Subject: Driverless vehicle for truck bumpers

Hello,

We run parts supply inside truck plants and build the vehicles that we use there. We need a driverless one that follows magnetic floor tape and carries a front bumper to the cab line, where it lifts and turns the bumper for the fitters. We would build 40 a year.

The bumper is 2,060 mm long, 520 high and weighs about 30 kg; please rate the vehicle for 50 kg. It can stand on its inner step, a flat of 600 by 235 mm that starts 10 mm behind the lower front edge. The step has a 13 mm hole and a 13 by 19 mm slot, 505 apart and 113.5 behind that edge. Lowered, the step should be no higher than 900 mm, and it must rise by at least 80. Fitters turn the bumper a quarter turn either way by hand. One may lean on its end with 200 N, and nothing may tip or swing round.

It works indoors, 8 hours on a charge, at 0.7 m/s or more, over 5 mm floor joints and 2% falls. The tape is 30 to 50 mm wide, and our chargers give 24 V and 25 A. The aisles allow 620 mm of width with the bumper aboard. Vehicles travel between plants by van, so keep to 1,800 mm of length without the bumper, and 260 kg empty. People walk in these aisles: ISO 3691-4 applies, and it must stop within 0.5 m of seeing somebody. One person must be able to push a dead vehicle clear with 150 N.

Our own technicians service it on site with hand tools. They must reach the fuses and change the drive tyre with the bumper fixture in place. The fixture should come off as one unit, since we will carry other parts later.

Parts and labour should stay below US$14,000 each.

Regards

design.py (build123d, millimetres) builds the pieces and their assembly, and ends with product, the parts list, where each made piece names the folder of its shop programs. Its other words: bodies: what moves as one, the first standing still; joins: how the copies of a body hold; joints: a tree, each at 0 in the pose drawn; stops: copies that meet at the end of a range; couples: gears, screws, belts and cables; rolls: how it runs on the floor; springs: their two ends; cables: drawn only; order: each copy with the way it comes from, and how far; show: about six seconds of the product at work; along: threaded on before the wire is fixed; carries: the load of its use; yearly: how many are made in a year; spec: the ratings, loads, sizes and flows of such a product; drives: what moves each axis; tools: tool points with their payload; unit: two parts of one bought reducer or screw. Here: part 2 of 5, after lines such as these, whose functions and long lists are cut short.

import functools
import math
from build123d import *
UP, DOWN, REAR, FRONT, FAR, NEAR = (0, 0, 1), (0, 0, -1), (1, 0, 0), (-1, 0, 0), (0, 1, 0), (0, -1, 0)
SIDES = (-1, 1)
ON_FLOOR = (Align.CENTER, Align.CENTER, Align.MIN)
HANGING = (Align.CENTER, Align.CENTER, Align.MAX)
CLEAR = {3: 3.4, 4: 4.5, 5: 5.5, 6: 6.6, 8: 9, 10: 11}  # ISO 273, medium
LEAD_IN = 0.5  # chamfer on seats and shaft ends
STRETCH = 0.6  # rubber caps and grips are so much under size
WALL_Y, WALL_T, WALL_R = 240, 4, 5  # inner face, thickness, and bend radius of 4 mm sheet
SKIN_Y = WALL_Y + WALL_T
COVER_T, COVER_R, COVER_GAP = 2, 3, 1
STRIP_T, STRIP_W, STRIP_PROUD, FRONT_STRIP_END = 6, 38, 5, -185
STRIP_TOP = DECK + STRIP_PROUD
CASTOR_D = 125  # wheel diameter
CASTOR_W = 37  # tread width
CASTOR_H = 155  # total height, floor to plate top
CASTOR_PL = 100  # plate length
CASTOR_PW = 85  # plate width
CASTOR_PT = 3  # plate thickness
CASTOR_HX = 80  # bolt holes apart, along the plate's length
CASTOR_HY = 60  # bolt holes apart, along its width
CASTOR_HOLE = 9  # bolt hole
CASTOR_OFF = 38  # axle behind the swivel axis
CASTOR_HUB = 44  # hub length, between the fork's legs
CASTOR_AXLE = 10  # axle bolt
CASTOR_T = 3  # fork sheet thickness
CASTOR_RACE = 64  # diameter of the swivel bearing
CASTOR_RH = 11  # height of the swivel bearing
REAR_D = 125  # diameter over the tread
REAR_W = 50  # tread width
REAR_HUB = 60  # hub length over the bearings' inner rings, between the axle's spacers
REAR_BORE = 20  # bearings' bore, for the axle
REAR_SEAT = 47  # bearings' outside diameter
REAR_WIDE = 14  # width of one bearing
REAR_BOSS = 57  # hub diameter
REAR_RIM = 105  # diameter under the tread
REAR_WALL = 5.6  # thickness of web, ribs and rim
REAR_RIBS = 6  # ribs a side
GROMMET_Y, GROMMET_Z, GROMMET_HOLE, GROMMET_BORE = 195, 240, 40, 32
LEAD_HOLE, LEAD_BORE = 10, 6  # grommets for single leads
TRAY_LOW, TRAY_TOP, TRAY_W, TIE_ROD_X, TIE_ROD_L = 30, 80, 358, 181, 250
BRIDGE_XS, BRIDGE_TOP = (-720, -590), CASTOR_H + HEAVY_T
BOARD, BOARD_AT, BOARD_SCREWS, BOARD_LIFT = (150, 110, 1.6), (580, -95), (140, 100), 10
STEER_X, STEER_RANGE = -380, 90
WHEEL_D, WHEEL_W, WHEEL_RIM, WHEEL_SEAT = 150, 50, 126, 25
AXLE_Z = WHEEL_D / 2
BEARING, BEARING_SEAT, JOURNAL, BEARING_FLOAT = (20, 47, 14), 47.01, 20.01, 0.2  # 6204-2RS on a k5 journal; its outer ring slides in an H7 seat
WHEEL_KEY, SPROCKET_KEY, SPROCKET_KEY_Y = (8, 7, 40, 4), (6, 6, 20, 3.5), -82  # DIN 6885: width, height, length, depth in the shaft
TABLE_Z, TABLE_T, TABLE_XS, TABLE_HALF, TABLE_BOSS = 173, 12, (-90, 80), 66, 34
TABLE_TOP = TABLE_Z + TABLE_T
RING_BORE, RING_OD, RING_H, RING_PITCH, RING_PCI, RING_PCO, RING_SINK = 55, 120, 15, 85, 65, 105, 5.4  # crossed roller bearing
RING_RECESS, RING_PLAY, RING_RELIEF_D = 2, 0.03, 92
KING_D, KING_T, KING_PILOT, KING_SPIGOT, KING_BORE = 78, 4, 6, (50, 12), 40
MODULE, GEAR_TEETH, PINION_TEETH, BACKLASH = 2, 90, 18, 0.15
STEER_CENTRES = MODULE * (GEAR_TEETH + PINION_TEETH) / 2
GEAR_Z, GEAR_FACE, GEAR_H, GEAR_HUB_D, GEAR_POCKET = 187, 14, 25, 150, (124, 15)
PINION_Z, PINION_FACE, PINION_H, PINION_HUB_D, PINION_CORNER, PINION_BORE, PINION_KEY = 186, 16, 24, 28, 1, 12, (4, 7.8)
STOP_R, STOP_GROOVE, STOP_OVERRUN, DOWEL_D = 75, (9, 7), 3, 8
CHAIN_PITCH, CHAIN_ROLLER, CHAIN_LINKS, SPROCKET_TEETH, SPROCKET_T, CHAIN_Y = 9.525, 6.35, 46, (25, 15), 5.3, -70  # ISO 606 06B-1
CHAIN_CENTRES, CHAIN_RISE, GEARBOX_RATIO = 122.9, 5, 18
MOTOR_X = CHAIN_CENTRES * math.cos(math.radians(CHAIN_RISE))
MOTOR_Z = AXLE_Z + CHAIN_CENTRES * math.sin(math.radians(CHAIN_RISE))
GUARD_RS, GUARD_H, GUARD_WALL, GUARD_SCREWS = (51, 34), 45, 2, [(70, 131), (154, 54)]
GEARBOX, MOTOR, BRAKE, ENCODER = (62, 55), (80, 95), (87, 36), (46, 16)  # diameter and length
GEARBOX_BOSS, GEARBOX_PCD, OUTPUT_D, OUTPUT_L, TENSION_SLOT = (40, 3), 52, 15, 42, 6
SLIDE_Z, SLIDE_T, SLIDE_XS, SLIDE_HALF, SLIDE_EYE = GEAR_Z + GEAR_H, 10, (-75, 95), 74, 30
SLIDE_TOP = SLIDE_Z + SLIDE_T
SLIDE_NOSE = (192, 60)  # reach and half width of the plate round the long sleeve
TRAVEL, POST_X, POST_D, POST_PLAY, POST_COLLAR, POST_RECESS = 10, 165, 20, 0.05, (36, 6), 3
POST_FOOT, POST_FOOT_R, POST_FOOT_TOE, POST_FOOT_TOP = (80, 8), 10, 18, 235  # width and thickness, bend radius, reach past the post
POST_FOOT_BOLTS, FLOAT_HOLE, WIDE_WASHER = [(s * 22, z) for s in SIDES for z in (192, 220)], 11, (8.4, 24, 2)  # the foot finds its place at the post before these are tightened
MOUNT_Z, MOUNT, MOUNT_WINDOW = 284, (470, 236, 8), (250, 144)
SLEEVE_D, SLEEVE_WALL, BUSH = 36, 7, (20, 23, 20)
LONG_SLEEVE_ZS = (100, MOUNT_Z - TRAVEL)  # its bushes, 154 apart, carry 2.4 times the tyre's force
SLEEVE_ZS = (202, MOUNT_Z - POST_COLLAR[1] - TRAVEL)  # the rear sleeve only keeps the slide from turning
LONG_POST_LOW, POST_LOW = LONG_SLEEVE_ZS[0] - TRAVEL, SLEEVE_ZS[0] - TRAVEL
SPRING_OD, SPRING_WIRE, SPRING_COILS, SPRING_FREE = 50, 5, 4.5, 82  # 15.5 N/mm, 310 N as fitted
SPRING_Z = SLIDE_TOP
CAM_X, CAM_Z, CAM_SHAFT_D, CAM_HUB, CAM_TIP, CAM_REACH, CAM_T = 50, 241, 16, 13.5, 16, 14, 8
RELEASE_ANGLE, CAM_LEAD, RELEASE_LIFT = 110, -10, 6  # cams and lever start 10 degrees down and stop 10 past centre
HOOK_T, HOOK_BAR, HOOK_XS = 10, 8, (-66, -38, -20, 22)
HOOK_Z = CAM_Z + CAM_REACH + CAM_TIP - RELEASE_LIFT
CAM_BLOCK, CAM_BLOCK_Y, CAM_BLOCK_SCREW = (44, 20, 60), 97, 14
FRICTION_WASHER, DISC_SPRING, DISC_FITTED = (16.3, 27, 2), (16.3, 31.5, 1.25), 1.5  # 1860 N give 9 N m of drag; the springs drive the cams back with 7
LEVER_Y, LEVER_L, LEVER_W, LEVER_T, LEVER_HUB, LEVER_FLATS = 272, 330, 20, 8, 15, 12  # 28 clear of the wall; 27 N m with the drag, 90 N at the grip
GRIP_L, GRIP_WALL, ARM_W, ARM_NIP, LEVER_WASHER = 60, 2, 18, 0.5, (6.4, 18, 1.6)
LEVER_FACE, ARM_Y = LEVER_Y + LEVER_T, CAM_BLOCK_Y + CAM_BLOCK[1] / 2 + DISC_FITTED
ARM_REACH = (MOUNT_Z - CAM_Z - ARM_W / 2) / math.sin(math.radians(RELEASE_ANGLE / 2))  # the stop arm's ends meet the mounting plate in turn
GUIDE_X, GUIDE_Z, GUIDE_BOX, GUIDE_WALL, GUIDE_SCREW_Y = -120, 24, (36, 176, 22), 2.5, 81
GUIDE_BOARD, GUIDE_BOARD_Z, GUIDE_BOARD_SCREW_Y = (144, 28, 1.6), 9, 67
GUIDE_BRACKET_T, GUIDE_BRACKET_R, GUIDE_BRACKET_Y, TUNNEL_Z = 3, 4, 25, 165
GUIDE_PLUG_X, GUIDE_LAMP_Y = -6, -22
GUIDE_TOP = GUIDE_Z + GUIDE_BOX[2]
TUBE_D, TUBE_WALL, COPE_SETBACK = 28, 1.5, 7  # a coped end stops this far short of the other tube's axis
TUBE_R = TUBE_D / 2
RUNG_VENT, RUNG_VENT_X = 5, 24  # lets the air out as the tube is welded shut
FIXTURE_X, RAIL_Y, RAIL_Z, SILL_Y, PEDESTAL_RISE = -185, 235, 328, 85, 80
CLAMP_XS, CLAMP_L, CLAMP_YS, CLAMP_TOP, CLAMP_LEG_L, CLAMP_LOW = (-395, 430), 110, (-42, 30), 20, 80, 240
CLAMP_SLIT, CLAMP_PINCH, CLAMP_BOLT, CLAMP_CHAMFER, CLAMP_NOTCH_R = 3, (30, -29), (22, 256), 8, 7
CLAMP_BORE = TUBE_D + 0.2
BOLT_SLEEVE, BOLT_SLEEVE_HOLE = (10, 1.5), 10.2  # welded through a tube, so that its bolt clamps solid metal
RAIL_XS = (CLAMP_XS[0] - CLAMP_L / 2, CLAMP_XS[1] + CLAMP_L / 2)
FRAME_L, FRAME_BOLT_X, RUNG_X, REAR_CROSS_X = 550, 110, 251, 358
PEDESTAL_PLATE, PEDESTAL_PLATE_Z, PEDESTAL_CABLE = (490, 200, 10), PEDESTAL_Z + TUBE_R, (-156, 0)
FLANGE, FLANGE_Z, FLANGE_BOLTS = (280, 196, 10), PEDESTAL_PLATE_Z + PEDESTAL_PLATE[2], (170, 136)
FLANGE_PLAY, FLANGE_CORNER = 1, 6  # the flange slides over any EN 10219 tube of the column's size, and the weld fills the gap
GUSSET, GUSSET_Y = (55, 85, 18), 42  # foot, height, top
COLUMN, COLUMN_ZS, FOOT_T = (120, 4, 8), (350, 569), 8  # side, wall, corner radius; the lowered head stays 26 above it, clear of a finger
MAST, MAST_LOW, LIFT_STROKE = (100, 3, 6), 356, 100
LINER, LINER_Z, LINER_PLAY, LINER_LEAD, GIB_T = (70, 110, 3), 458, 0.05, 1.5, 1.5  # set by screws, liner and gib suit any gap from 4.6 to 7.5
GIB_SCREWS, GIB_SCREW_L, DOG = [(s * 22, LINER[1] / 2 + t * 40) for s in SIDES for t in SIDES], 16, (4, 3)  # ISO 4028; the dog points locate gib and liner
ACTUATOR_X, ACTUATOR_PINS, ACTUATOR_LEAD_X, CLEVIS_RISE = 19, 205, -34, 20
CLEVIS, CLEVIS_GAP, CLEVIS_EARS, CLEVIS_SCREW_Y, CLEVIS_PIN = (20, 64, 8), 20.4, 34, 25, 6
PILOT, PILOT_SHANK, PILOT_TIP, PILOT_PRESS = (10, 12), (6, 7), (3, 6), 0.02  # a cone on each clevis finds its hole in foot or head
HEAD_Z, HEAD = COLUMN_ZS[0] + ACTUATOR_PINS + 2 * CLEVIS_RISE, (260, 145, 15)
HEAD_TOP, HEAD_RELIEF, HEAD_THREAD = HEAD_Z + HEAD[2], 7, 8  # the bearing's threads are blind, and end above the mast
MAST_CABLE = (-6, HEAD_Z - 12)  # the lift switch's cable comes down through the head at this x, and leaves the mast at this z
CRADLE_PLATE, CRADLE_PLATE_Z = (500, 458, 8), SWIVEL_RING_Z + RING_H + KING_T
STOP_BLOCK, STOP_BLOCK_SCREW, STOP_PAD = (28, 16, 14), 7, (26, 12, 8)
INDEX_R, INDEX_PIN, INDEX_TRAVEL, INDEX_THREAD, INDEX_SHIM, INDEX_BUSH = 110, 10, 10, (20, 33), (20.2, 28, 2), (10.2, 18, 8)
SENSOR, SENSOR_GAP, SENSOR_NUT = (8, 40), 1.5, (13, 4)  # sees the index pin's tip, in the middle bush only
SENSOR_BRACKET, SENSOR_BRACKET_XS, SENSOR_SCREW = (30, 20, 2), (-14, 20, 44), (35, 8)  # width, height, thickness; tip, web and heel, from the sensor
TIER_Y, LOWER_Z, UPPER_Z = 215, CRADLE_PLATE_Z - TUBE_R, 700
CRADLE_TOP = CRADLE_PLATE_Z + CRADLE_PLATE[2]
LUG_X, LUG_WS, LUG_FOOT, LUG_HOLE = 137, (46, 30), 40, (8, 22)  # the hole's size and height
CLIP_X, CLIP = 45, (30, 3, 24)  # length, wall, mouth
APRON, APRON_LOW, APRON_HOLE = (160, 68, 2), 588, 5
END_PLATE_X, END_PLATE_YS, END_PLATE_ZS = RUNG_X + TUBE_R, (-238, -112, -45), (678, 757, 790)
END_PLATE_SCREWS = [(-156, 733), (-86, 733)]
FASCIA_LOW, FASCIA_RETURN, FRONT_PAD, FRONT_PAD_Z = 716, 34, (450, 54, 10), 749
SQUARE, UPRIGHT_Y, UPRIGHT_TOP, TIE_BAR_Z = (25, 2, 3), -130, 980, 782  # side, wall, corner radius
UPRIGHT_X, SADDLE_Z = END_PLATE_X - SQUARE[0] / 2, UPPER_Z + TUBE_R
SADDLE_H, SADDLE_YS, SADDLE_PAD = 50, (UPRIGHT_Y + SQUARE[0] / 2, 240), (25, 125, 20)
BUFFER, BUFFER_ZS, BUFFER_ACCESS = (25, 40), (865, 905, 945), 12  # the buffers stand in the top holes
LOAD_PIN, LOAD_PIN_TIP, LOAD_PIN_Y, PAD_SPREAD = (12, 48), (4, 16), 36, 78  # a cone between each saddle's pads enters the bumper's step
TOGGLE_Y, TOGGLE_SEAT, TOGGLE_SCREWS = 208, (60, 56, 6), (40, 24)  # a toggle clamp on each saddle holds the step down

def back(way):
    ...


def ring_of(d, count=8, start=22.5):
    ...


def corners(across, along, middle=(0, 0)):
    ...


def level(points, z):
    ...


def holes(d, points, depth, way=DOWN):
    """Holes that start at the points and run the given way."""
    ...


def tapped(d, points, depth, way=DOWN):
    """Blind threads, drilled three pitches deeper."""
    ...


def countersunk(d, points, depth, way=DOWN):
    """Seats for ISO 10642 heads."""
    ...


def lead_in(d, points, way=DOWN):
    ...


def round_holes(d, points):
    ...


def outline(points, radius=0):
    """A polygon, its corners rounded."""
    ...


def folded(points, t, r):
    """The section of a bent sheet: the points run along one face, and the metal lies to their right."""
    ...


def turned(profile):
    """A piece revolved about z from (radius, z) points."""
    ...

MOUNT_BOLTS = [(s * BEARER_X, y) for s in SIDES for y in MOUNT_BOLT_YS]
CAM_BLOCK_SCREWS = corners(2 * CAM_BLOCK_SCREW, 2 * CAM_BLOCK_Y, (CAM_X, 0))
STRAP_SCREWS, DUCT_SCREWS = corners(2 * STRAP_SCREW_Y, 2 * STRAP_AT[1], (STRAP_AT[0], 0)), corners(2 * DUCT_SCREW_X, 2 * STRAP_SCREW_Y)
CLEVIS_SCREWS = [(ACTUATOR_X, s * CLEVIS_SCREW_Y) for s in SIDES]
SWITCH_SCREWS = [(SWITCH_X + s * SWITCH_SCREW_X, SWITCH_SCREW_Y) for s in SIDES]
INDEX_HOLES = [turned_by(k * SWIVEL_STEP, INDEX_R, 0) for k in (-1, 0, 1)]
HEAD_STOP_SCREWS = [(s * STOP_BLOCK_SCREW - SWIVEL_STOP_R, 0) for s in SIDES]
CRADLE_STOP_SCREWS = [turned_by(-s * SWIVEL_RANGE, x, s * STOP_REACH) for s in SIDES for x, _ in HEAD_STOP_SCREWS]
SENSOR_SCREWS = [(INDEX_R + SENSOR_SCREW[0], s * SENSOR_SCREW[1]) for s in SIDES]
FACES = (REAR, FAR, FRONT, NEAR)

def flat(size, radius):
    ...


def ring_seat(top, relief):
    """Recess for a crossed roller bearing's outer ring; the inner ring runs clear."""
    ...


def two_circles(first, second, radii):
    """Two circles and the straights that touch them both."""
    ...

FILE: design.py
def make_chain_guard():
    """Its open side lies on the motor plate, at z = 0."""
    centres = (0, AXLE_Z), (MOTOR_X, MOTOR_Z)
    with BuildPart() as guard:
        extrude(two_circles(*centres, GUARD_RS), GUARD_H, dir=UP)
        fillet(guard.edges().group_by(Axis.Z)[-1], GUARD_WALL)
        for x, z in GUARD_SCREWS:
            extrude(two_circles((x, z), (min(x, MOTOR_X), MOTOR_Z), (6, 10)), 3, dir=UP)
        extrude(two_circles(*centres, [r - GUARD_WALL for r in GUARD_RS]), GUARD_H - GUARD_WALL, dir=UP, mode=Mode.SUBTRACT)
        holes(CLEAR[4], level(GUARD_SCREWS, 0), 3, UP)
    return guard.part


def make_king_ring():
    """Pilots a crossed roller bearing's inner ring, below z = 0, to the piece above it."""
    c, bore, pilot, spigot, top = LEAD_IN, KING_BORE / 2, RING_BORE / 2 - 0.015, KING_SPIGOT[0] / 2 - 0.015, KING_T + KING_SPIGOT[1]
    with BuildPart() as ring:
        add(turned([(bore + c, -KING_PILOT), (pilot - c, -KING_PILOT), (pilot, c - KING_PILOT), (pilot, 0), (KING_D / 2, 0), (KING_D / 2, KING_T), (spigot, KING_T),
                    (spigot, top - c), (spigot - c, top), (bore + c, top), (bore, top - c), (bore, c - KING_PILOT)]))
        holes(CLEAR[5], level(ring_of(RING_PCI), KING_T), KING_T)
    return ring.part


def spur_teeth(teeth):
    """Involute outline at 20 degrees, with a tooth on +x."""
    pitch = MODULE * teeth / 2
    base, tip, root = pitch * math.cos(math.radians(20)), pitch + MODULE, pitch - 1.25 * MODULE
    involute = lambda r: math.sqrt(max(r * r / base / base - 1, 0)) - math.acos(min(base / r, 1))
    half = lambda r: (math.pi * MODULE / 2 - BACKLASH) / 2 / pitch + involute(pitch) - involute(r)
    start = max(base, root)
    edges = []
    for k in range(teeth):
        point = lambda r, a: Vector(r, 0).rotate(Axis.Z, math.degrees(a) + 360 * k / teeth)
        for s in SIDES:
            edges.append(Edge.make_three_point_arc(*(point(r, s * half(r)) for r in (start, (start + tip) / 2, tip))))
            if start > root:
                edges.append(Edge.make_line(point(root, s * half(root)), point(start, s * half(start))))
        edges.append(Edge.make_three_point_arc(*(point(tip, s * half(tip)) for s in (-1, 0, 1))))
        edges.append(Edge.make_three_point_arc(*(point(root, a) for a in (half(root), math.pi / teeth, 2 * math.pi / teeth - half(root)))))
    return Face(Wire(edges))


def arc_slot(radius, half_angle, width):
    """A slot round the z axis, centred on -x."""
    with BuildSketch() as slot:
        SlotArc(CenterArc((0, 0), radius, 180 - half_angle, 2 * half_angle, mode=Mode.PRIVATE), width)
    return slot.sketch


def make_steering_gear():
    with BuildPart() as gear:
        extrude(spur_teeth(GEAR_TEETH), GEAR_FACE, dir=UP)
        Cylinder(GEAR_HUB_D / 2, GEAR_H, align=ON_FLOOR)
        holes(GEAR_POCKET[0], [(0, 0, 0)], GEAR_POCKET[1], UP)  # the bearing lies in here
        holes(KING_SPIGOT[0], [(0, 0, 0)], GEAR_H, UP)
        lead_in(KING_SPIGOT[0], [(0, 0, GEAR_POCKET[1])], UP)
        holes(CLEAR[5], level(ring_of(RING_PCI), 0), GEAR_H, UP)
        extrude(arc_slot(STOP_R, STEER_RANGE + STOP_OVERRUN, STOP_GROOVE[0]), STOP_GROOVE[1], dir=UP, mode=Mode.SUBTRACT)
    return gear.part


def make_steering_pinion():
    with BuildPart() as pinion:
        extrude(spur_teeth(PINION_TEETH), PINION_FACE, dir=UP)
        Cylinder(PINION_HUB_D / 2, PINION_H, align=ON_FLOOR)
        fillet([e for e in pinion.edges().filter_by(GeomType.CIRCLE).filter_by_position(Axis.Z, PINION_FACE - 0.1, PINION_FACE + 0.1) if e.is_closed], PINION_CORNER)
        Hole(PINION_BORE / 2)
        lead_in(PINION_BORE, [(0, 0, 0)], UP)
        Box(PINION_KEY[1], PINION_KEY[0], PINION_H, align=(Align.MIN, Align.CENTER, Align.MIN), mode=Mode.SUBTRACT)
        holes(4, [(0, 0, (PINION_FACE + PINION_H) / 2)], PINION_HUB_D, FAR)
    return pinion.part


def make_slide_plate():
    """Its front end is wide, since the long sleeve is welded in there and takes the tyre's moment."""
    half = [(POST_X, SLIDE_EYE), (SLIDE_XS[1], SLIDE_HALF), (SLIDE_XS[0], SLIDE_HALF), (-SLIDE_NOSE[0], SLIDE_NOSE[1])]
    with BuildPart() as plate:
        with BuildSketch() as shape:
            add(outline(half + [(x, -y) for x, y in half[::-1]]))
            fillet(shape.vertices().group_by(Axis.X)[0], SLIDE_EYE)
            with Locations((POST_X, 0)):
                Circle(SLIDE_EYE)
            round_holes(SLEEVE_D + 0.2, [(s * POST_X, 0) for s in SIDES])
            round_holes(KING_SPIGOT[0] + 0.3, [(0, 0)])
            round_holes(CLEAR[5], ring_of(RING_PCI))
            round_holes(12, [(s * STEER_CENTRES, 0) for s in SIDES])  # M12 x 1 for the limit switches
        extrude(amount=SLIDE_T)
    return plate.part


def make_release_hook():
    """About the camshaft: a foot on the slide plate's edge, and a bar over the cam."""
    heel, spine, throat, mouth = HOOK_XS
    top = HOOK_Z + HOOK_BAR
    with BuildPart() as hook:
        extrude(outline([(heel, SLIDE_Z), (throat, SLIDE_Z), (throat, HOOK_Z), (mouth, HOOK_Z), (mouth, top), (spine, top), (spine, SLIDE_TOP + 14), (heel, SLIDE_TOP + 4)], 2), HOOK_T)
    return hook.part


def sleeve(zs, ends):
    """Thick tube, with a bush's seat at the given ends."""
    long = zs[1] - zs[0]
    with BuildPart() as tube:
        Cylinder(SLEEVE_D / 2, long, align=ON_FLOOR)
        Hole(SLEEVE_D / 2 - SLEEVE_WALL)
        for z, way in ((0, UP), (long, DOWN))[:ends]:
            holes(BUSH[1], [(0, 0, z)], BUSH[2], way)
            lead_in(BUSH[1], [(0, 0, z)], way)
    return tube.part


def make_long_sleeve():
    return sleeve(LONG_SLEEVE_ZS, 2)


def make_guide_sleeve():
    return sleeve(SLEEVE_ZS, 1)


def make_long_post():
    """Held at both ends: in the mounting plate's recess and on its foot."""
    long = MOUNT_Z + POST_RECESS - LONG_POST_LOW
    with BuildPart() as post:
        Cylinder((POST_D - POST_PLAY) / 2, long, align=ON_FLOOR)
        chamfer(post.edges().filter_by(GeomType.CIRCLE), LEAD_IN)
        tapped(8, [(0, 0, long)], 18)
        tapped(8, [(0, 0, 0)], 18, UP)
    return post.part


def make_post_foot():
    """About the long post's lower end; its web is bolted to the castor bridge."""
    (wide, t), heel = POST_FOOT, BRIDGE_XS[1] - STEER_X + POST_X
    with BuildPart() as foot:
        extrude(Plane.XZ * folded([(heel + t, POST_FOOT_TOP - LONG_POST_LOW), (heel + t, 0), (POST_FOOT_TOE, 0)], t, POST_FOOT_R), wide / 2, both=True)
        holes(FLOAT_HOLE, [(0, 0, 0)], t)
        holes(8, [(heel, y, z - LONG_POST_LOW) for y, z in POST_FOOT_BOLTS], t, REAR)
    return foot.part


def make_guide_post():
    """The rear post, from the face of its collar, under the mounting plate."""
    c, r, low = LEAD_IN, (POST_D - POST_PLAY) / 2, POST_LOW - MOUNT_Z
    with BuildPart() as post:
        add(turned([(0, low), (r - c, low), (r, low + c), (r, -POST_COLLAR[1]), (POST_COLLAR[0] / 2, -POST_COLLAR[1]), (POST_COLLAR[0] / 2, 0), (0, 0)]))
        tapped(10, [(0, 0, 0)], 20)
        tapped(8, [(0, 0, low)], 20, UP)
    return post.part


def make_drive_spring():
    with BuildPart() as spring:
        Cylinder(SPRING_OD / 2, MOUNT_Z - SPRING_Z, align=ON_FLOOR)
        Hole(SPRING_OD / 2 - SPRING_WIRE)
    return spring.part


def make_mounting_plate():
    """The front post is piloted; the rear one finds its place in its bush before its screw is tightened."""
    with BuildPart() as plate:
        with BuildSketch():
            RectangleRounded(*MOUNT[:2], 10)
            RectangleRounded(*MOUNT_WINDOW, 25, mode=Mode.SUBTRACT)
            round_holes(CLEAR[10], MOUNT_BOLTS + [(POST_X, 0)])
            round_holes(CLEAR[8], [(-POST_X, 0)])
            round_holes(CLEAR[6], CAM_BLOCK_SCREWS)
            round_holes(4, STRAP_SCREWS)
        extrude(amount=MOUNT[2])
        holes(POST_D, [(-POST_X, 0, 0)], POST_RECESS, UP)
        lead_in(POST_D, [(-POST_X, 0, 0)], UP)
    return plate.part


def make_camshaft():
    """Two flats at each end: for the lever, and for the stop arm, which its screw draws against the disc spring."""
    near = -ARM_Y - LEVER_T + ARM_NIP
    with BuildPart() as shaft:
        with Locations((0, 0, LEVER_FACE)):
            Cylinder(CAM_SHAFT_D / 2, LEVER_FACE - near, align=HANGING)
        chamfer(shaft.edges().filter_by(GeomType.CIRCLE), LEAD_IN)
        with Locations((0, 0, LEVER_FACE), (0, 0, near + LEVER_T)):
            with GridLocations(LEVER_FLATS + CAM_SHAFT_D, 0, 2, 1):
                Box(CAM_SHAFT_D, CAM_SHAFT_D, LEVER_T, align=HANGING, mode=Mode.SUBTRACT)
        tapped(6, [(0, 0, LEVER_FACE)], 14)
        tapped(6, [(0, 0, near)], 14, UP)
    return shaft.part


def make_release_cam():
    with BuildPart() as cam:
        with BuildSketch():
            add(two_circles((0, 0), (CAM_REACH, 0), (CAM_HUB, CAM_TIP)))
            round_holes(CAM_SHAFT_D + 0.2, [(0, 0)])
        extrude(amount=CAM_T)
    return cam.part


def make_cam_block():
    with BuildPart() as block:
        Box(*CAM_BLOCK, align=HANGING)
        holes(CAM_SHAFT_D + 0.2, [(0, -CAM_BLOCK[1] / 2, CAM_Z - MOUNT_Z)], CAM_BLOCK[1], FAR)
        lead_in(CAM_SHAFT_D + 0.2, [(0, -CAM_BLOCK[1] / 2, CAM_Z - MOUNT_Z)], FAR)
        tapped(6, [(s * CAM_BLOCK_SCREW, 0, 0) for s in SIDES], 14)
    return block.part


def flatted_hole(angle):
    """Fits the camshaft's two flats."""
    with BuildSketch() as hole:
        Circle(CAM_SHAFT_D / 2 + 0.15)
        Rectangle(2 * CAM_SHAFT_D, LEVER_FLATS + 0.2, rotation=angle, mode=Mode.INTERSECT)
    return hole.sketch


def make_release_lever():
    with BuildPart() as lever:
        with BuildSketch():
            Circle(LEVER_HUB)
            Rectangle(LEVER_L, LEVER_W, align=(Align.MIN, Align.CENTER))
            add(flatted_hole(0), mode=Mode.SUBTRACT)
        extrude(amount=LEVER_T)
    return lever.part


def make_stop_arm():
    with BuildPart() as arm:
        with BuildSketch():
            Circle(LEVER_HUB)
            SlotCenterToCenter(2 * ARM_REACH, ARM_W)
            add(flatted_hole(CAM_LEAD + RELEASE_ANGLE / 2), mode=Mode.SUBTRACT)
        extrude(amount=LEVER_T)
    return arm.part


def make_guide_bracket():
    t, web, half = GUIDE_BRACKET_T, TABLE_XS[0], GUIDE_BOX[1] / 2
    with BuildPart() as bracket:
        extrude(Plane.XZ * folded([(web, TABLE_TOP), (web, GUIDE_TOP), (GUIDE_X - GUIDE_BOX[0] / 2, GUIDE_TOP)], t, GUIDE_BRACKET_R), half, both=True)
        for s in SIDES:
            extrude(Plane.YZ.offset(web) * outline([(s * half, GUIDE_TOP + 30), (s * half, TABLE_TOP), (s * (GUIDE_BRACKET_Y + 15), TABLE_TOP)]), t, dir=FRONT, mode=Mode.SUBTRACT)
        holes(CLEAR[5], [(web, s * GUIDE_BRACKET_Y, TABLE_Z + TABLE_T / 2) for s in SIDES], t, FRONT)
        holes(LEAD_HOLE, [(web, 0, TUNNEL_Z)], t, FRONT)
        holes(CLEAR[3], [(GUIDE_X, s * GUIDE_SCREW_Y, GUIDE_TOP) for s in SIDES], t, UP)
        holes(LEAD_HOLE, [(GUIDE_X + GUIDE_PLUG_X, 0, GUIDE_TOP)], t, UP)
    return bracket.part


def make_guide_housing():
    with BuildPart() as housing:
        add(flat(GUIDE_BOX, 5))
        with BuildSketch(Plane.XY.offset(GUIDE_WALL)):
            RectangleRounded(GUIDE_BOX[0] - 2 * GUIDE_WALL, GUIDE_BOARD[0] + 4, 2)
        extrude(amount=GUIDE_BOX[2], mode=Mode.SUBTRACT)
        with GridLocations(0, 2 * GUIDE_BOARD_SCREW_Y, 1, 2):
            Cylinder(3.5, GUIDE_BOARD_Z, align=ON_FLOOR)
        holes(2.3, [(0, s * GUIDE_BOARD_SCREW_Y, GUIDE_BOARD_Z) for s in SIDES], GUIDE_BOARD_Z)
        holes(2.3, [(0, s * GUIDE_SCREW_Y, GUIDE_BOX[2]) for s in SIDES], 12)
        holes(5, [(-GUIDE_BOX[0] / 2, GUIDE_LAMP_Y, GUIDE_BOARD_Z + 3)], GUIDE_WALL, REAR)  # the blue tape lamp shines out here
    return housing.part


def make_guide_board():
    with BuildPart() as board:
        add(flat(GUIDE_BOARD, 2))
        holes(3.2, [(s * GUIDE_BOARD_SCREW_Y, 0, 0) for s in SIDES], GUIDE_BOARD[2], UP)
    return board.part


# ---------------------------------------------------------------- fixture

def frame_tube(length, coped=(False, False)):
    """Along x from 0 to length. A coped end saddles a tube along z whose axis crosses there."""
    start, end = COPE_SETBACK * coped[0], length - COPE_SETBACK * coped[1]
    with BuildPart() as tube:
        with BuildSketch(Plane.YZ.offset(start)):
            Circle(TUBE_R)
            Circle(TUBE_R - TUBE_WALL, mode=Mode.SUBTRACT)
        extrude(amount=end - start)
        if any(coped):
            holes(TUBE_D, [(x, 0, TUBE_D) for x, cut in zip((0, length), coped) if cut], 2 * TUBE_D)
    return tube.part


def make_rail():
    return frame_tube(RAIL_XS[1] - RAIL_XS[0])


def make_cross_tube():
    return frame_tube(2 * RAIL_Y, (True, True))


def make_sill():
    return frame_tube(FRAME_L / 2 + RUNG_X, (False, True))


def make_tie():
    return frame_tube(RAIL_Y - SILL_Y, (True, True))


def make_rung():
    with BuildPart() as rung:
        add(frame_tube(2 * SILL_Y, (True, True)))
        holes(RUNG_VENT, [(RUNG_VENT_X, -TUBE_R, 0)], TUBE_D, FAR)
    return rung.part


def make_pedestal_post():
    return frame_tube(PEDESTAL_RISE, (True, True))


def make_tier_tube():
    return frame_tube(2 * TIER_Y, (True, True))


def make_frame_tube():
    with BuildPart() as tube:
        add(frame_tube(FRAME_L))
        holes(BOLT_SLEEVE_HOLE, [(FRAME_L / 2 + s * FRAME_BOLT_X, 0, TUBE_R) for s in SIDES], TUBE_D)
    return tube.part


def make_top_tube():
    return frame_tube(FRAME_L)


def make_bolt_sleeve():
    with BuildPart() as sleeve:
        Cylinder(BOLT_SLEEVE[0] / 2, TUBE_D)
        Hole(BOLT_SLEEVE[0] / 2 - BOLT_SLEEVE[1])
    return sleeve.part


def make_clamp():
    """About the rail's axis, +y outward: a slit head on a leg that lies against the body's side."""
    under, leg, low, step = STRIP_TOP - RAIL_Z, SKIN_Y + STRIP_T - RAIL_Y, CLAMP_LOW - RAIL_Z, STRIP_TOP - STRIP_W - RAIL_Z
    inner, outer = CLAMP_YS
    pinch = [(s * CLAMP_PINCH[0], CLAMP_PINCH[1]) for s in SIDES]
    with BuildPart() as clamp:
        extrude(Plane.YZ * outline([(inner, under), (leg, under), (leg, low), (outer, low), (outer, CLAMP_TOP), (inner, CLAMP_TOP)]), CLAMP_L / 2, both=True)
        with BuildSketch(Plane.XZ):
            with Locations(*[(s * (CLAMP_LEG_L / 2 + 25), step - 25) for s in SIDES]):
                RectangleRounded(50, 50, CLAMP_NOTCH_R)
        extrude(amount=-outer, mode=Mode.SUBTRACT)
        chamfer(clamp.edges().filter_by(Axis.X).group_by(Axis.Z)[-1].sort_by(Axis.Y)[-1], CLAMP_CHAMFER)
        holes(CLAMP_BORE, [(-CLAMP_L / 2, 0, 0)], CLAMP_L, REAR)
        for way in (REAR, FRONT):
            lead_in(CLAMP_BORE, [Vector(way) * -CLAMP_L / 2], way)
        Box(CLAMP_L, -inner, CLAMP_SLIT, align=(Align.CENTER, Align.MAX, Align.CENTER), mode=Mode.SUBTRACT)
        holes(CLEAR[8], level(pinch, CLAMP_TOP), CLAMP_TOP)
        holes(8, level(pinch, 0), -under)
        holes(CLEAR[8], [(s * CLAMP_BOLT[0], leg, CLAMP_BOLT[1] - RAIL_Z) for s in SIDES], outer - leg, FAR)
    return clamp.part


def make_pedestal_plate():
    with BuildPart() as plate:
        with BuildSketch():
            RectangleRounded(*PEDESTAL_PLATE[:2], 15)
            RectangleRounded(COLUMN[0] + 10, COLUMN[0] + 10, COLUMN[2] + 5, mode=Mode.SUBTRACT)
            round_holes(10, corners(*FLANGE_BOLTS))
            round_holes(CLEAR[6], corners(2 * FRAME_BOLT_X, 2 * SILL_Y))
            round_holes(16, [PEDESTAL_CABLE])  # M16 x 1.5 for the cable gland
        extrude(amount=PEDESTAL_PLATE[2])
    return plate.part


def make_column_flange():
    with BuildPart() as flange:
        with BuildSketch():
            SlotOverall(*FLANGE[:2])
            RectangleRounded(COLUMN[0] + FLANGE_PLAY, COLUMN[0] + FLANGE_PLAY, FLANGE_CORNER, mode=Mode.SUBTRACT)
            round_holes(CLEAR[10], corners(*FLANGE_BOLTS))
        extrude(amount=FLANGE[2])
    return flange.part


def box_tube(w, h, wall, r, length):
    with BuildPart() as tube:
        with BuildSketch():
            RectangleRounded(w, h, r)
            RectangleRounded(w - 2 * wall, h - 2 * wall, r - wall, mode=Mode.SUBTRACT)
        extrude(amount=length)
    return tube.part


def gib_screws(way, out):
    """The screws of one of the column's faces, so far out from its axis."""
    return [Vector(way) * out + Vector(-way[1], way[0], 0) * x + Vector(0, 0, LINER_Z + z) for x, z in GIB_SCREWS]


def make_column():
    with BuildPart() as column:
        add(box_tube(COLUMN[0], *COLUMN, COLUMN_ZS[1] - COLUMN_ZS[0]))
        for way in FACES:
            holes(6, [p - Vector(0, 0, COLUMN_ZS[0]) for p in gib_screws(way, COLUMN[0] / 2)], COLUMN[1], back(way))
    return column.part


def make_column_foot():
    with BuildPart() as foot:
        add(flat((COLUMN[0], COLUMN[0], FOOT_T), COLUMN[2]))
        holes(CLEAR[6], level(CLEVIS_SCREWS, 0), FOOT_T, UP)
        holes(PILOT[0] + 0.2, [(ACTUATOR_X, 0, 0)], FOOT_T, UP)
        holes(LEAD_HOLE, [(ACTUATOR_X + ACTUATOR_LEAD_X, 0, 0)], FOOT_T, UP)
    return foot.part


def make_gusset():
    foot, high, top = GUSSET
    with BuildPart() as gusset:
        extrude(outline([(0, 0), (foot, 0), (foot, high / 2), (top, high), (0, high)]), WALL_T)
    return gusset.part


def make_liner():
    """Its back lies on z = 0; the chamfer leads the mast in."""
    with BuildPart() as liner:
        Box(*LINER, align=(Align.CENTER, Align.MIN, Align.MIN))
        chamfer(liner.edges().filter_by(Axis.X).group_by(Axis.Z)[-1].sort_by(Axis.Y)[-1], LINER_LEAD)
        holes(DOG[0], level(GIB_SCREWS, 0), LINER[2], UP)
    return liner.part


def make_gib():
    with BuildPart() as gib:
        Box(*LINER[:2], GIB_T, align=(Align.CENTER, Align.MIN, Align.MIN))
        holes(DOG[0] + 0.2, level(GIB_SCREWS, 0), GIB_T, UP)
    return gib.part


def make_mast():
    with BuildPart() as mast:
        add(box_tube(MAST[0], *MAST, HEAD_Z - MAST_LOW))
        holes(LEAD_HOLE, [(-MAST[0] / 2, 0, MAST_CABLE[1] - MAST_LOW)], MAST[1], REAR)
        holes(CLEAR[8], [(ACTUATOR_X, -MAST[0] / 2, HEAD_Z - CLEVIS_RISE - MAST_LOW)], MAST[0], FAR)  # a punch reaches the actuator's pin
    return mast.part


def make_mast_head():
    t = HEAD[2]
    with BuildPart() as head:
        add(flat(HEAD, 20))
        ring_seat(t, HEAD_RELIEF)
        tapped(5, level(ring_of(RING_PCO), t - RING_RECESS), HEAD_THREAD)
        countersunk(6, level(CLEVIS_SCREWS, t - HEAD_RELIEF), t - HEAD_RELIEF)
        holes(PILOT[0] + 0.2, [(ACTUATOR_X, 0, t)], t)
        holes(INDEX_THREAD[0], [(INDEX_R, 0, t)], t)  # M20 x 1.5 for the index pin
        holes(CLEAR[6], level(HEAD_STOP_SCREWS, t), t)
        holes(LEAD_HOLE, [(MAST_CABLE[0], 0, t)], t)
    return head.part


def make_swivel_stop():
    with BuildPart() as block:
        Box(*STOP_BLOCK, align=ON_FLOOR)
        holes(6, [(s * STOP_BLOCK_SCREW, 0, 0) for s in SIDES], STOP_BLOCK[2], UP)
    return block.part


def make_stop_pad():
    return flat(STOP_PAD, 2)


def make_sensor_bracket():
    """About the home sensor, on the cradle plate."""
    (wide, high, t), (tip, web, heel) = SENSOR_BRACKET, SENSOR_BRACKET_XS
    with BuildPart() as bracket:
        extrude(Plane.XZ * folded([(heel, 0), (web, 0), (web, high), (tip, high)], t, COVER_R), wide / 2, both=True)
        holes(SENSOR[0] + 0.3, [(0, 0, high)], t, UP)
        holes(CLEAR[4], [(SENSOR_SCREW[0], s * SENSOR_SCREW[1], 0) for s in SIDES], t, UP)
    return bracket.part


def make_clevis():
    top = CLEVIS_RISE + 9
    with BuildPart() as clevis:
        Box(*CLEVIS, align=ON_FLOOR)
        Box(CLEVIS[0], CLEVIS_EARS, top, align=ON_FLOOR)
        with Locations((0, 0, CLEVIS[2])):
            Box(CLEVIS[0], CLEVIS_GAP, top, align=ON_FLOOR, mode=Mode.SUBTRACT)
        holes(6, [(0, s * CLEVIS_SCREW_Y, 0) for s in SIDES], CLEVIS[2], UP)
        holes(PILOT_SHANK[0], [(0, 0, 0)], CLEVIS[2], UP)
        holes(CLEVIS_PIN, [(0, -CLEVIS_EARS / 2, CLEVIS_RISE)], CLEVIS_EARS, FAR)
    return clevis.part

def make_cradle_plate():
    with BuildPart() as plate:
        with BuildSketch():
            RectangleRounded(*CRADLE_PLATE[:2], 10)
            round_holes(KING_SPIGOT[0] + 0.3, [(0, 0)])
            round_holes(CLEAR[5], ring_of(RING_PCI))
            round_holes(CLEAR[6], corners(2 * FRAME_BOLT_X, 2 * TIER_Y))
            round_holes(CLEAR[6], CRADLE_STOP_SCREWS)
            round_holes(INDEX_BUSH[1], INDEX_HOLES)
            round_holes(4, SWITCH_SCREWS + SENSOR_SCREWS)
        extrude(amount=CRADLE_PLATE[2])
        lead_in(INDEX_BUSH[1], level(INDEX_HOLES, CRADLE_PLATE[2]))
    return plate.part


def make_tier_lug():
    """Its foot points to -x; the upper tier's tube lies in the saddle."""
    tube = UPPER_Z - CRADLE_TOP
    top, (wide, narrow) = tube - COPE_SETBACK, LUG_WS
    with BuildPart() as lug:
        extrude(Plane.XZ * folded([(0, top), (0, 0), (-LUG_FOOT, 0)], WALL_T, WALL_R), wide / 2, both=True)
        for s in SIDES:
            extrude(Plane.YZ * outline([(s * wide / 2, 24), (s * wide / 2, top), (s * narrow / 2, top)]), WALL_T, dir=FRONT, mode=Mode.SUBTRACT)
        holes(TUBE_D, [(0, 0, tube)], WALL_T, FRONT)
        holes(LUG_HOLE[0], [(0, 0, LUG_HOLE[1])], WALL_T, FRONT)
        holes(CLEAR[6], [(FRAME_BOLT_X - LUG_X, 0, 0)], WALL_T, UP)
    return lug.part


def make_apron():
    with BuildPart() as apron:
        add(flat(APRON, 4))
        holes(APRON_HOLE, [(0, 1.5 * APRON_HOLE - APRON[1] / 2, 0)], APRON[2], UP)
    return apron.part


def make_end_plate():
    (front, step, rear), (low, middle, top) = END_PLATE_YS, END_PLATE_ZS
    with BuildPart() as plate:
        with BuildSketch():
            add(outline([(front, low), (rear, low), (rear, middle), (step + 12, middle), (step, top), (front, top)], 4))
            round_holes(TUBE_D + 0.4, [(-TIER_Y, UPPER_Z)])
            round_holes(6, END_PLATE_SCREWS)
        extrude(amount=WALL_T)
    return plate.part


def make_fascia():
    face = -TIER_Y - TUBE_R
    with BuildPart() as fascia:
        extrude(Plane.YZ * folded([(face, FASCIA_LOW), (face, END_PLATE_ZS[2]), (face + FASCIA_RETURN, END_PLATE_ZS[2])], WALL_T, WALL_R), END_PLATE_X, both=True)
    return fascia.part


def make_front_pad():
    return flat(FRONT_PAD, 4)


def make_saddle_pad():
    return flat(SADDLE_PAD, 3)


def make_upright():
    with BuildPart() as upright:
        add(box_tube(SQUARE[0], *SQUARE, UPRIGHT_TOP - SADDLE_Z))
        holes(CLEAR[6], [(0, SQUARE[0] / 2, z - SADDLE_Z) for z in BUFFER_ZS], SQUARE[1], NEAR)
        holes(BUFFER_ACCESS, [(0, -SQUARE[0] / 2, z - SADDLE_Z) for z in BUFFER_ZS], SQUARE[1], FAR)  # the screw goes in here and clamps one wall only
    return upright.part


def make_tie_bar():
    return box_tube(SQUARE[0], *SQUARE, 2 * UPRIGHT_X - SQUARE[0])


def make_saddle():
    """Along z, its y pointing down. The tip of a screw in the end plate locates it for welding."""
    y, z = END_PLATE_SCREWS[1]
    with BuildPart() as saddle:
        add(box_tube(SQUARE[0], SADDLE_H, *SQUARE[1:], SADDLE_YS[1] - SADDLE_YS[0]))
        holes(CLEAR[6], [(-SQUARE[0] / 2, SADDLE_Z + SADDLE_H / 2 - z, y - SADDLE_YS[0])], SQUARE[0], REAR)
    return saddle.part


def make_load_pin():
    (d, long), (tip, cone) = LOAD_PIN, LOAD_PIN_TIP
    return turned([(0, 0), (d / 2, 0), (d / 2, long - cone), (tip / 2, long), (0, long)])


def make_toggle_seat():
    with BuildPart() as seat:
        add(flat(TOGGLE_SEAT, 5))
        holes(6, level(corners(*TOGGLE_SCREWS), 0), TOGGLE_SEAT[2], UP)
    return seat.part


# ---------------------------------------------------------------- standard parts

HEX_KEY = {3: 2.5, 4: 3, 5: 4, 6: 5, 8: 6, 10: 8}
CAP_HEAD = {3: 5.5, 4: 7, 5: 8.5, 6: 10, 8: 13, 10: 16}
BUTTON_HEAD = {4: 7.6, 5: 9.5, 6: 10.5, 8: 14, 10: 17.5}
NUT_SIZE = {4: (7, 3.2), 6: (10, 5.2), 8: (13, 6.8), 10: (16, 5), 12: (18, 6), 16: (24, 8), 20: (26, 6)}  # across flats, height
WELD_NUT = (14, 6.5)


def screw(d, length, head, socket_top, socket):
    tip = min(0.12 * d, 0.6)
    with BuildPart() as piece:
        add(turned([(0, -length), (d / 2 - tip, -length), (d / 2, tip - length), *head]))
        with BuildSketch(Plane.XY.offset(socket_top)):
            RegularPolygon(socket / 2, 6, major_radius=False)
        extrude(amount=-0.4 * d, mode=Mode.SUBTRACT)
    return piece.part


@functools.cache
def cap_screw(d, length):
    r = CAP_HEAD[d] / 2
    return screw(d, length, [(d / 2, 0), (r, 0), (r, 0.9 * d), (r - 0.1 * d, d), (0, d)], d, HEX_KEY[d])


@functools.cache
def button_screw(d, length):
    r, h = BUTTON_HEAD[d] / 2, 0.55 * d
    return screw(d, length, [(d / 2, 0), (r, 0), (r, 0.15 * h), (0.85 * r, 0.55 * h), (0.45 * r, h), (0, h)], h, 0.62 * d)


@functools.cache
def sunk_screw(d, length):
    return screw(d, length, [(d / 2, -0.62 * d), (1.12 * d, 0), (0, 0)], 0, 0.62 * d)


@functools.cache
def set_screw(d, length):
    return screw(d, length, [(d / 2, 0), (0, 0)], 0, d / 2)


@functools.cache
def tapping_screw(length):
    return turned([(0, -length), (0.3, -length), (1.45, 2.3 - length), (1.45, 0), (2.75, 0), (2.75, 1.4), (1.6, 2.3), (0, 2.3)])


@functools.cache
def nut(d, collar=0.0, size=None):
    flats, high = size or NUT_SIZE[d]
    with BuildPart() as piece:
        with BuildSketch():
            RegularPolygon(flats / 2, 6, major_radius=False)
        extrude(amount=high)
        if collar:  # holds the nylon insert
            Cylinder(0.46 * flats, high + collar, align=ON_FLOOR)
        Hole(d / 2)
    return piece.part


@functools.cache
def ring(bore, outside, high):
    return turned([(bore / 2, 0), (outside / 2, 0), (outside / 2, high), (bore / 2, high)])


@functools.cache
def spring_pin(d, length):
    """ISO 8752, as driven in; loose, it is a tenth larger than its hole."""
    r, wall = d / 2, d / 5
    with BuildPart() as pin:
        add(turned([(r - wall, 0), (r - wall / 2, 0), (r, wall), (r, length - wall), (r - wall / 2, length), (r - wall, length)]))
        Box(d, 0.12 * d, length, align=(Align.MIN, Align.CENTER, Align.MIN), mode=Mode.SUBTRACT)
    return pin.part


@functools.cache
def dowel(d, length):
    c = d / 10
    return turned([(0, 0), (d / 2 - c, 0), (d / 2, c), (d / 2, length - c), (d / 2 - c, length), (0, length)])


def make_gib_screw():
    """From its shoulder; the dog point lies below z = 0."""
    r, top = DOG[0] / 2, GIB_SCREW_L - DOG[1]
    with BuildPart() as piece:
        add(turned([(0, -DOG[1]), (r - 0.3, -DOG[1]), (r, 0.3 - DOG[1]), (r, 0), (3, 0), (3, top), (0, top)]))
        with BuildSketch(Plane.XY.offset(top)):
            RegularPolygon(1.5, 6, major_radius=False)
        extrude(amount=-3.5, mode=Mode.SUBTRACT)
    return piece.part


def make_pilot_pin():
    """Its shank lies above z = 0."""
    (d, long), (shank, deep), (tip, cone) = PILOT, PILOT_SHANK, PILOT_TIP
    r = (shank + PILOT_PRESS) / 2
    return turned([(0, -long), (tip / 2, -long), (d / 2, cone - long), (d / 2, 0), (r, 0), (r, deep - LEAD_IN), (r - LEAD_IN, deep), (0, deep)])


def make_disc_spring():
    bore, outside, t = DISC_SPRING
    return turned([(bore / 2, DISC_FITTED - t), (outside / 2, 0), (outside / 2, t), (bore / 2, DISC_FITTED)])


def make_tube_clip():
    """Along z, open toward +x."""
    long, wall, mouth = CLIP
    with BuildPart() as clip:
        Cylinder(TUBE_R + wall, long)
        Hole(TUBE_R)
        Box(TUBE_D, mouth, long, align=(Align.MIN, Align.CENTER, Align.CENTER), mode=Mode.SUBTRACT)
    return clip.part


def make_tie_rod():
    return turned([(0, -TIE_ROD_L), (3.4, -TIE_ROD_L), (4, 0.6 - TIE_ROD_L), (4, 0), (0, 0)])


def make_board_standoff():
    with BuildPart() as standoff:
        with BuildSketch():
            RegularPolygon(2.75, 6, major_radius=False)
        extrude(amount=BOARD_LIFT)
        Cylinder(1.5, 6, align=HANGING)
        holes(3, [(0, 0, BOARD_LIFT)], 7)
    return standoff.part


def parallel_key(key):
    with BuildPart() as piece:
        with BuildSketch():
            SlotOverall(key[2], key[0])
        extrude(amount=key[1])
    return piece.part


def make_round_plug():  # the stem's ribs stand 0.5 over the tube's bore; drawn as they lie pressed flat
    return turned([(0, 4), (TUBE_R - 3, 4), (TUBE_R, 2), (TUBE_R, 0), (TUBE_R - TUBE_WALL, 0), (TUBE_R - TUBE_WALL, -9), (TUBE_R - 3.5, -10), (TUBE_R - 3.5, 1), (0, 1)])


def box_plug(w, h):
    wall, r = SQUARE[1:]
    with BuildPart() as plug:
        add(flat((w, h, 4), r))
        with BuildSketch():
            RectangleRounded(w - 2 * wall, h - 2 * wall, r - wall)
            Rectangle(w - 4 * wall, h - 4 * wall, mode=Mode.SUBTRACT)
        extrude(amount=-12)
    return plug.part


def grommet(t):
    r, bore, lip, rim = GROMMET_HOLE / 2, GROMMET_BORE / 2, 2, 2.5
    return turned([(bore, -rim), (r + lip, -rim), (r + lip, 0), (r, 0), (r, t), (r + lip, t), (r + lip, t + rim), (bore, t + rim)])


def lead_grommet(t):
    """Push-in type: a flange outside, a barb behind the wall."""
    r, bore = LEAD_HOLE / 2, LEAD_BORE / 2
    return turned([(bore, -2), (r - 0.2, -2), (r + 0.5, -0.6), (r + 0.5, 0), (r, 0), (r, t), (r + 1.5, t), (r + 1.5, t + 1.5), (bore, t + 1.5)])


def make_buffer():
    with BuildPart() as buffer:
        Cylinder(BUFFER[0] / 2, BUFFER[1], align=ON_FLOOR)
        fillet(buffer.edges().group_by(Axis.Z)[-1], 2)
        holes(6, [(0, 0, 0)], 8, UP)
    return buffer.part


def make_lever_grip():
    """Pushed over the lever's end, which lies at x = 0."""
    with BuildPart() as grip:
        with Locations((GRIP_WALL, 0, 0)):
            Box(GRIP_L + GRIP_WALL, LEVER_W + 2 * GRIP_WALL, LEVER_T + 2 * GRIP_WALL, align=(Align.MAX, Align.CENTER, Align.CENTER))
        fillet(grip.edges().filter_by(Axis.X), GRIP_WALL)
        Box(GRIP_L, LEVER_W - STRETCH, LEVER_T - STRETCH / 2, align=(Align.MAX, Align.CENTER, Align.CENTER), mode=Mode.SUBTRACT)
    return grip.part


# ---------------------------------------------------------------- bought units: running gear

def make_castor_plate():
    with BuildPart() as plate:
        with Locations((0, 0, -CASTOR_PT / 2)):
            Box(CASTOR_PL, CASTOR_PW, CASTOR_PT)
        fillet(plate.edges().filter_by(Axis.Z), 2.5 * CASTOR_PT)
        with GridLocations(CASTOR_HX, CASTOR_HY, 2, 2):
            Hole(CASTOR_HOLE / 2)
        with Locations((0, 0, -CASTOR_PT)):  # upper ball race
            Cone(0.36 * CASTOR_RACE, 0.46 * CASTOR_RACE, 0.45 * CASTOR_RH, rotation=(180, 0, 0), align=(Align.CENTER, Align.CENTER, Align.MIN))
        floor = CASTOR_PT + CASTOR_RH + CASTOR_T
        with Locations((0, 0, -floor / 2 - 0.2)):  # king pin, riveted under the fork
            Cylinder(CASTOR_AXLE / 2 + 1, floor + 0.4 - CASTOR_PT)
        with Locations((0, 0, -floor - 0.2)):
            Cone(0.8 * CASTOR_AXLE + 1, 0.6 * CASTOR_AXLE, 0.3 * CASTOR_AXLE, rotation=(180, 0, 0), align=(Align.CENTER, Align.CENTER, Align.MIN))
        Cylinder(0.8 * CASTOR_AXLE, CASTOR_PT, mode=Mode.SUBTRACT)  # the pin's head lies sunk in the plate
    return plate.part


def make_castor_fork():
    top, axle = -CASTOR_PT - CASTOR_RH, CASTOR_D / 2 - CASTOR_H
    with BuildPart() as fork:
        with BuildSketch(Plane.YZ):  # bent sheet: a crown and two legs
            with Locations((0, top - CASTOR_H)):
                RectangleRounded(CASTOR_HUB + 2 * CASTOR_T, 2 * CASTOR_H, 2.5 * CASTOR_T)
                RectangleRounded(CASTOR_HUB, 2 * CASTOR_H - 2 * CASTOR_T, 1.5 * CASTOR_T, mode=Mode.SUBTRACT)
        extrude(amount=2 * CASTOR_D, both=True)
        with BuildSketch(Plane.XZ):  # outline from the side
            with Locations((-CASTOR_OFF, axle)):
                Circle(1.3 * CASTOR_AXLE)
            with Locations((0, top - CASTOR_RH / 2)):
                Rectangle(CASTOR_RACE, CASTOR_RH)
            make_hull()
        extrude(amount=CASTOR_D, both=True, mode=Mode.INTERSECT)
        with Locations((0, 0, top)):  # lower ball race
            Cone(CASTOR_RACE / 2, 0.46 * CASTOR_RACE, 0.5 * CASTOR_RH, align=(Align.CENTER, Align.CENTER, Align.MIN))
        with Locations((0, 0, top)):
            Cylinder(CASTOR_AXLE / 2 + 1.1, 3 * CASTOR_RH, mode=Mode.SUBTRACT)
        with Locations(Location((-CASTOR_OFF, 0, axle), (90, 0, 0))):
            Cylinder(CASTOR_AXLE / 2, CASTOR_HUB + 2 * CASTOR_T + 1.6 * CASTOR_AXLE)
        for side in (-1, 1):  # bolt head and nut
            with BuildSketch(Plane((-CASTOR_OFF, side * (CASTOR_HUB / 2 + CASTOR_T), axle), (1, 0, 0), (0, side, 0))):
                RegularPolygon(0.8 * CASTOR_AXLE, 6, major_radius=False)
            extrude(amount=0.65 * CASTOR_AXLE)
    return fork.part


def make_castor_wheel():
    with BuildPart() as wheel:
        with Locations(Location((-CASTOR_OFF, 0, CASTOR_D / 2 - CASTOR_H), (90, 0, 0))):
            Cylinder(CASTOR_D / 2, CASTOR_W)
        fillet(wheel.edges().filter_by(GeomType.CIRCLE), 0.16 * CASTOR_W)
        for side in (-1, 1):
            with Locations(Location((-CASTOR_OFF, side * CASTOR_W / 2, CASTOR_D / 2 - CASTOR_H), (90, 0, 0))):
                Cylinder(0.38 * CASTOR_D, 0.06 * CASTOR_W, mode=Mode.SUBTRACT)  # the rim lies in from the tread
                Cylinder(0.33 * CASTOR_D, 0.6 * CASTOR_W, mode=Mode.SUBTRACT)
        with Locations(Location((-CASTOR_OFF, 0, CASTOR_D / 2 - CASTOR_H), (90, 0, 0))):
            Cylinder(0.9 * CASTOR_AXLE + 2, CASTOR_HUB - 0.4)
            Cylinder(CASTOR_AXLE / 2 + 0.1, 2 * CASTOR_HUB, mode=Mode.SUBTRACT)
    return wheel.part


def make_rear_centre():
    inside = REAR_RIM / 2 - REAR_WALL
    with BuildPart() as centre:
        with Locations((0, 0, REAR_HUB / 2)):
            Cylinder(REAR_RIM / 2, REAR_W)
            Cylinder(inside, REAR_W, mode=Mode.SUBTRACT)
            Cylinder(inside + 0.1, REAR_WALL)  # web
            if REAR_RIBS:
                with PolarLocations((inside + REAR_BOSS / 2) / 2, REAR_RIBS):
                    Box(inside - REAR_BOSS / 2 + 2, REAR_WALL * 0.8, REAR_W * 0.7)
            Cylinder(REAR_BOSS / 2, REAR_HUB - 1)
            Cylinder(REAR_SEAT / 2 - 2, REAR_HUB, mode=Mode.SUBTRACT)
        with Locations((0, 0, (0.5 + REAR_WIDE) / 2), (0, 0, REAR_HUB - (0.5 + REAR_WIDE) / 2)):
            Cylinder(REAR_SEAT / 2, REAR_WIDE + 0.5, mode=Mode.SUBTRACT)  # bearing seats
    return centre.part


def make_rear_tread():
    with BuildPart() as tread:
        with Locations((0, 0, REAR_HUB / 2)):
            Cylinder(REAR_D / 2, REAR_W)
            fillet(tread.edges(), 3)
            Cylinder(REAR_RIM / 2, REAR_W, mode=Mode.SUBTRACT)
    return tread.part


def make_rear_bearings():
    with BuildPart() as bearings:
        with Locations((0, 0, REAR_HUB / 2)):
            Cylinder(REAR_BORE / 2 + 2.5, REAR_HUB)  # inner rings and the spacer tube between them
        with Locations((0, 0, 0.5 + REAR_WIDE / 2), (0, 0, REAR_HUB - 0.5 - REAR_WIDE / 2)):
            Cylinder(REAR_SEAT / 2, REAR_WIDE - 0.6)
            Cylinder(REAR_SEAT / 2 - 2.5, REAR_WIDE, mode=Mode.SUBTRACT)
            Cylinder(REAR_SEAT / 2 - 2.4, REAR_WIDE - 2)  # shields, set back between the rings
            Cylinder(REAR_BORE / 2 + 2.5, REAR_WIDE)
        with Locations((0, 0, REAR_HUB / 2)):
            Cylinder(REAR_BORE / 2, REAR_HUB, mode=Mode.SUBTRACT)
    return bearings.part


def make_drive_tyre():
    with BuildPart() as tyre:
        Cylinder(WHEEL_D / 2, WHEEL_W)
        fillet(tyre.edges().filter_by(GeomType.CIRCLE), 3)
        Hole(WHEEL_RIM / 2)
    return tyre.part


def make_drive_wheel_hub():
    half = [(WHEEL_SEAT / 2, WHEEL_W / 2), (24, WHEEL_W / 2), (26, 6), (WHEEL_RIM / 2 - 8, 6), (WHEEL_RIM / 2 - 6, WHEEL_W / 2), (WHEEL_RIM / 2, WHEEL_W / 2)]
    with BuildPart() as hub:
        add(turned(half + [(x, -z) for x, z in half[::-1]]))
        Box(WHEEL_SEAT / 2 + 3.3, WHEEL_KEY[0], WHEEL_W, align=(Align.MIN, Align.CENTER, Align.CENTER), mode=Mode.SUBTRACT)
    return hub.part


def make_bearing_inner():
    return ring(BEARING[0], 28.6, BEARING[2])


def make_bearing_outer():
    return turned([(14.4, 0.3), (19.5, 0.3), (19.5, 0), (BEARING[1] / 2, 0), (BEARING[1] / 2, BEARING[2]), (19.5, BEARING[2]), (19.5, BEARING[2] - 0.3), (14.4, BEARING[2] - 0.3)])


def make_slew_outer():
    p, h, c = RING_PITCH / 2 + 0.05, 4.2, RING_H / 2
    with BuildPart() as outer:
        add(turned([(p, 0), (RING_OD / 2 - 0.75, 0), (RING_OD / 2, 0.75), (RING_OD / 2, RING_H - 0.75), (RING_OD / 2 - 0.75, RING_H), (p, RING_H), (p, c + h), (p + h, c), (p, c - h)]))
        holes(CLEAR[5], level(ring_of(RING_PCO), RING_H), RING_H)
        holes(9.5, level(ring_of(RING_PCO), RING_H), RING_SINK)
    return outer.part


def make_slew_inner():
    p, h, c = RING_PITCH / 2, 4.2, RING_H / 2
    with BuildPart() as inner:  # the row of crossed rollers is one ridge on this ring
        add(turned([(RING_BORE / 2, 0), (p, 0), (p, c - h), (p + h, c), (p, c + h), (p, RING_H), (RING_BORE / 2, RING_H)]))
        holes(5, level(ring_of(RING_PCI), RING_H), RING_H)
    return inner.part


@functools.cache
def chain_pins():
    """The chain's pins, clockwise from the top of the wheel's sprocket, about the wheel's axis."""
    (n1, n2), pins = SPROCKET_TEETH, []
    r1, r2 = (CHAIN_PITCH / 2 / math.sin(math.pi / n) for n in SPROCKET_TEETH)
    a = math.asin((r1 - r2) / CHAIN_CENTRES)
    wrap = n2 * (0.5 - a / math.pi)
    run = (CHAIN_LINKS - wrap - n1 * (0.5 + a / math.pi)) / 2
    step = CHAIN_CENTRES * math.cos(a) / run
    for s in range(CHAIN_LINKS):
        if s < run:
            pin = Vector(r1 * math.sin(a), r1 * math.cos(a)) + Vector(math.cos(a), -math.sin(a)) * s * step
        elif s < run + wrap:
            pin = Vector(CHAIN_CENTRES, 0) + Vector(0, r2).rotate(Axis.Z, -math.degrees(a) - (s - run) * 360 / n2)
        elif s < 2 * run + wrap:
            pin = Vector(CHAIN_CENTRES + r2 * math.sin(a), -r2 * math.cos(a)) - Vector(math.cos(a), math.sin(a)) * (s - run - wrap) * step
        else:
            pin = Vector(0, -r1).rotate(Axis.Z, math.degrees(a) - (s - 2 * run - wrap) * 360 / n1)
        pins.append(pin.rotate(Axis.Z, CHAIN_RISE))
    return pins


def make_chain():
    pins = chain_pins()
    links = [Location((p + q) / 2, (0, 0, math.degrees(math.atan2(q.Y - p.Y, q.X - p.X)))) for p, q in zip(pins, pins[1:] + pins[:1])]
    with BuildPart() as chain:
        for first, z, thick in ((0, 2.86, 1.4), (1, 4.26, 1.1)):  # inner plates, then outer ones
            with BuildSketch(Plane.XY.offset(z), Plane.XY.offset(-z - thick)):
                with Locations(*links[first::2]):
                    SlotCenterToCenter(CHAIN_PITCH, 8.2 - 0.8 * first)
            extrude(amount=thick)
        with Locations(*pins):
            Cylinder(CHAIN_ROLLER / 2, 5.72)
    return chain.part


def sprocket(teeth, centre, bore, key, hub, length):
    r = CHAIN_PITCH / 2 / math.sin(math.pi / teeth)
    seated = max(chain_pins(), key=lambda p: p.X if centre.X else -p.X) - centre
    seat = CHAIN_ROLLER / 2 + 0.05
    with BuildPart() as wheel:
        with BuildSketch(Plane.XY.offset(-SPROCKET_T / 2)):
            Circle(r + 2)
            with PolarLocations(r, teeth, math.degrees(math.atan2(seated.Y, seated.X))):
                Circle(seat, mode=Mode.SUBTRACT)
                Polygon((-1.4, -2.9), (3, -5), (3, 5), (-1.4, 2.9), align=None, mode=Mode.SUBTRACT)
        extrude(amount=SPROCKET_T)
        with Locations((0, 0, -SPROCKET_T / 2)):
            Cylinder(hub / 2, length, align=ON_FLOOR)
        Hole(bore / 2)
        Box(bore / 2 + key / 2 - 0.2, key, 3 * length, align=(Align.MIN, Align.CENTER, Align.CENTER), mode=Mode.SUBTRACT)
        holes(5, [(0, 0, 12)], hub, REAR)
    return wheel.part


def make_wheel_sprocket():
    return sprocket(SPROCKET_TEETH[0], Vector(), BEARING[0], SPROCKET_KEY[0], 57, 25)


def make_motor_sprocket():
    return sprocket(SPROCKET_TEETH[1], Vector(MOTOR_X, MOTOR_Z - AXLE_Z), OUTPUT_D, 5, 34, 25)


# The traction unit: its flange lies on z = 0, the output points to +z; gearbox, motor, brake and encoder follow toward -z.
MOTOR_END = -GEARBOX[1] - MOTOR[1]
BRAKE_END = MOTOR_END - BRAKE[1]


def make_traction_gearbox():
    with BuildPart() as box:
        add(turned([(5.55, -GEARBOX[1]), (GEARBOX[0] / 2, -GEARBOX[1]), (GEARBOX[0] / 2, -1), (GEARBOX[0] / 2 - 1, 0), (GEARBOX_BOSS[0] / 2, 0), (GEARBOX_BOSS[0] / 2, GEARBOX_BOSS[1]),
                    (OUTPUT_D / 2 + 0.05, GEARBOX_BOSS[1]), (OUTPUT_D / 2 + 0.05, -25.1), (5.55, -25.1)]))
        holes(5, level(ring_of(GEARBOX_PCD, 4, 45), 0), 12)
    return box.part


def make_traction_output():
    with BuildPart() as shaft:
        with Locations((0, 0, OUTPUT_L)):
            Cylinder(OUTPUT_D / 2, OUTPUT_L + 25, align=HANGING)
        with Locations((OUTPUT_D / 2 - 0.5, 0, OUTPUT_L - 12)):
            Box(5, 5, 20)  # key
    return shaft.part


def make_traction_stator():
    r, top = MOTOR[0] / 2, -GEARBOX[1]
    with BuildPart() as stator:
        add(turned([(5.55, MOTOR_END), (r, MOTOR_END), (r, top - 2), (r - 2, top), (5.55, top), (5.55, top - 12), (26, top - 12), (26, MOTOR_END + 12), (5.55, MOTOR_END + 12)]))
        with Locations((0, r + 4, MOTOR_END + 24)):
            Box(32, 18, 36)  # terminal box with a keyed socket
    return stator.part
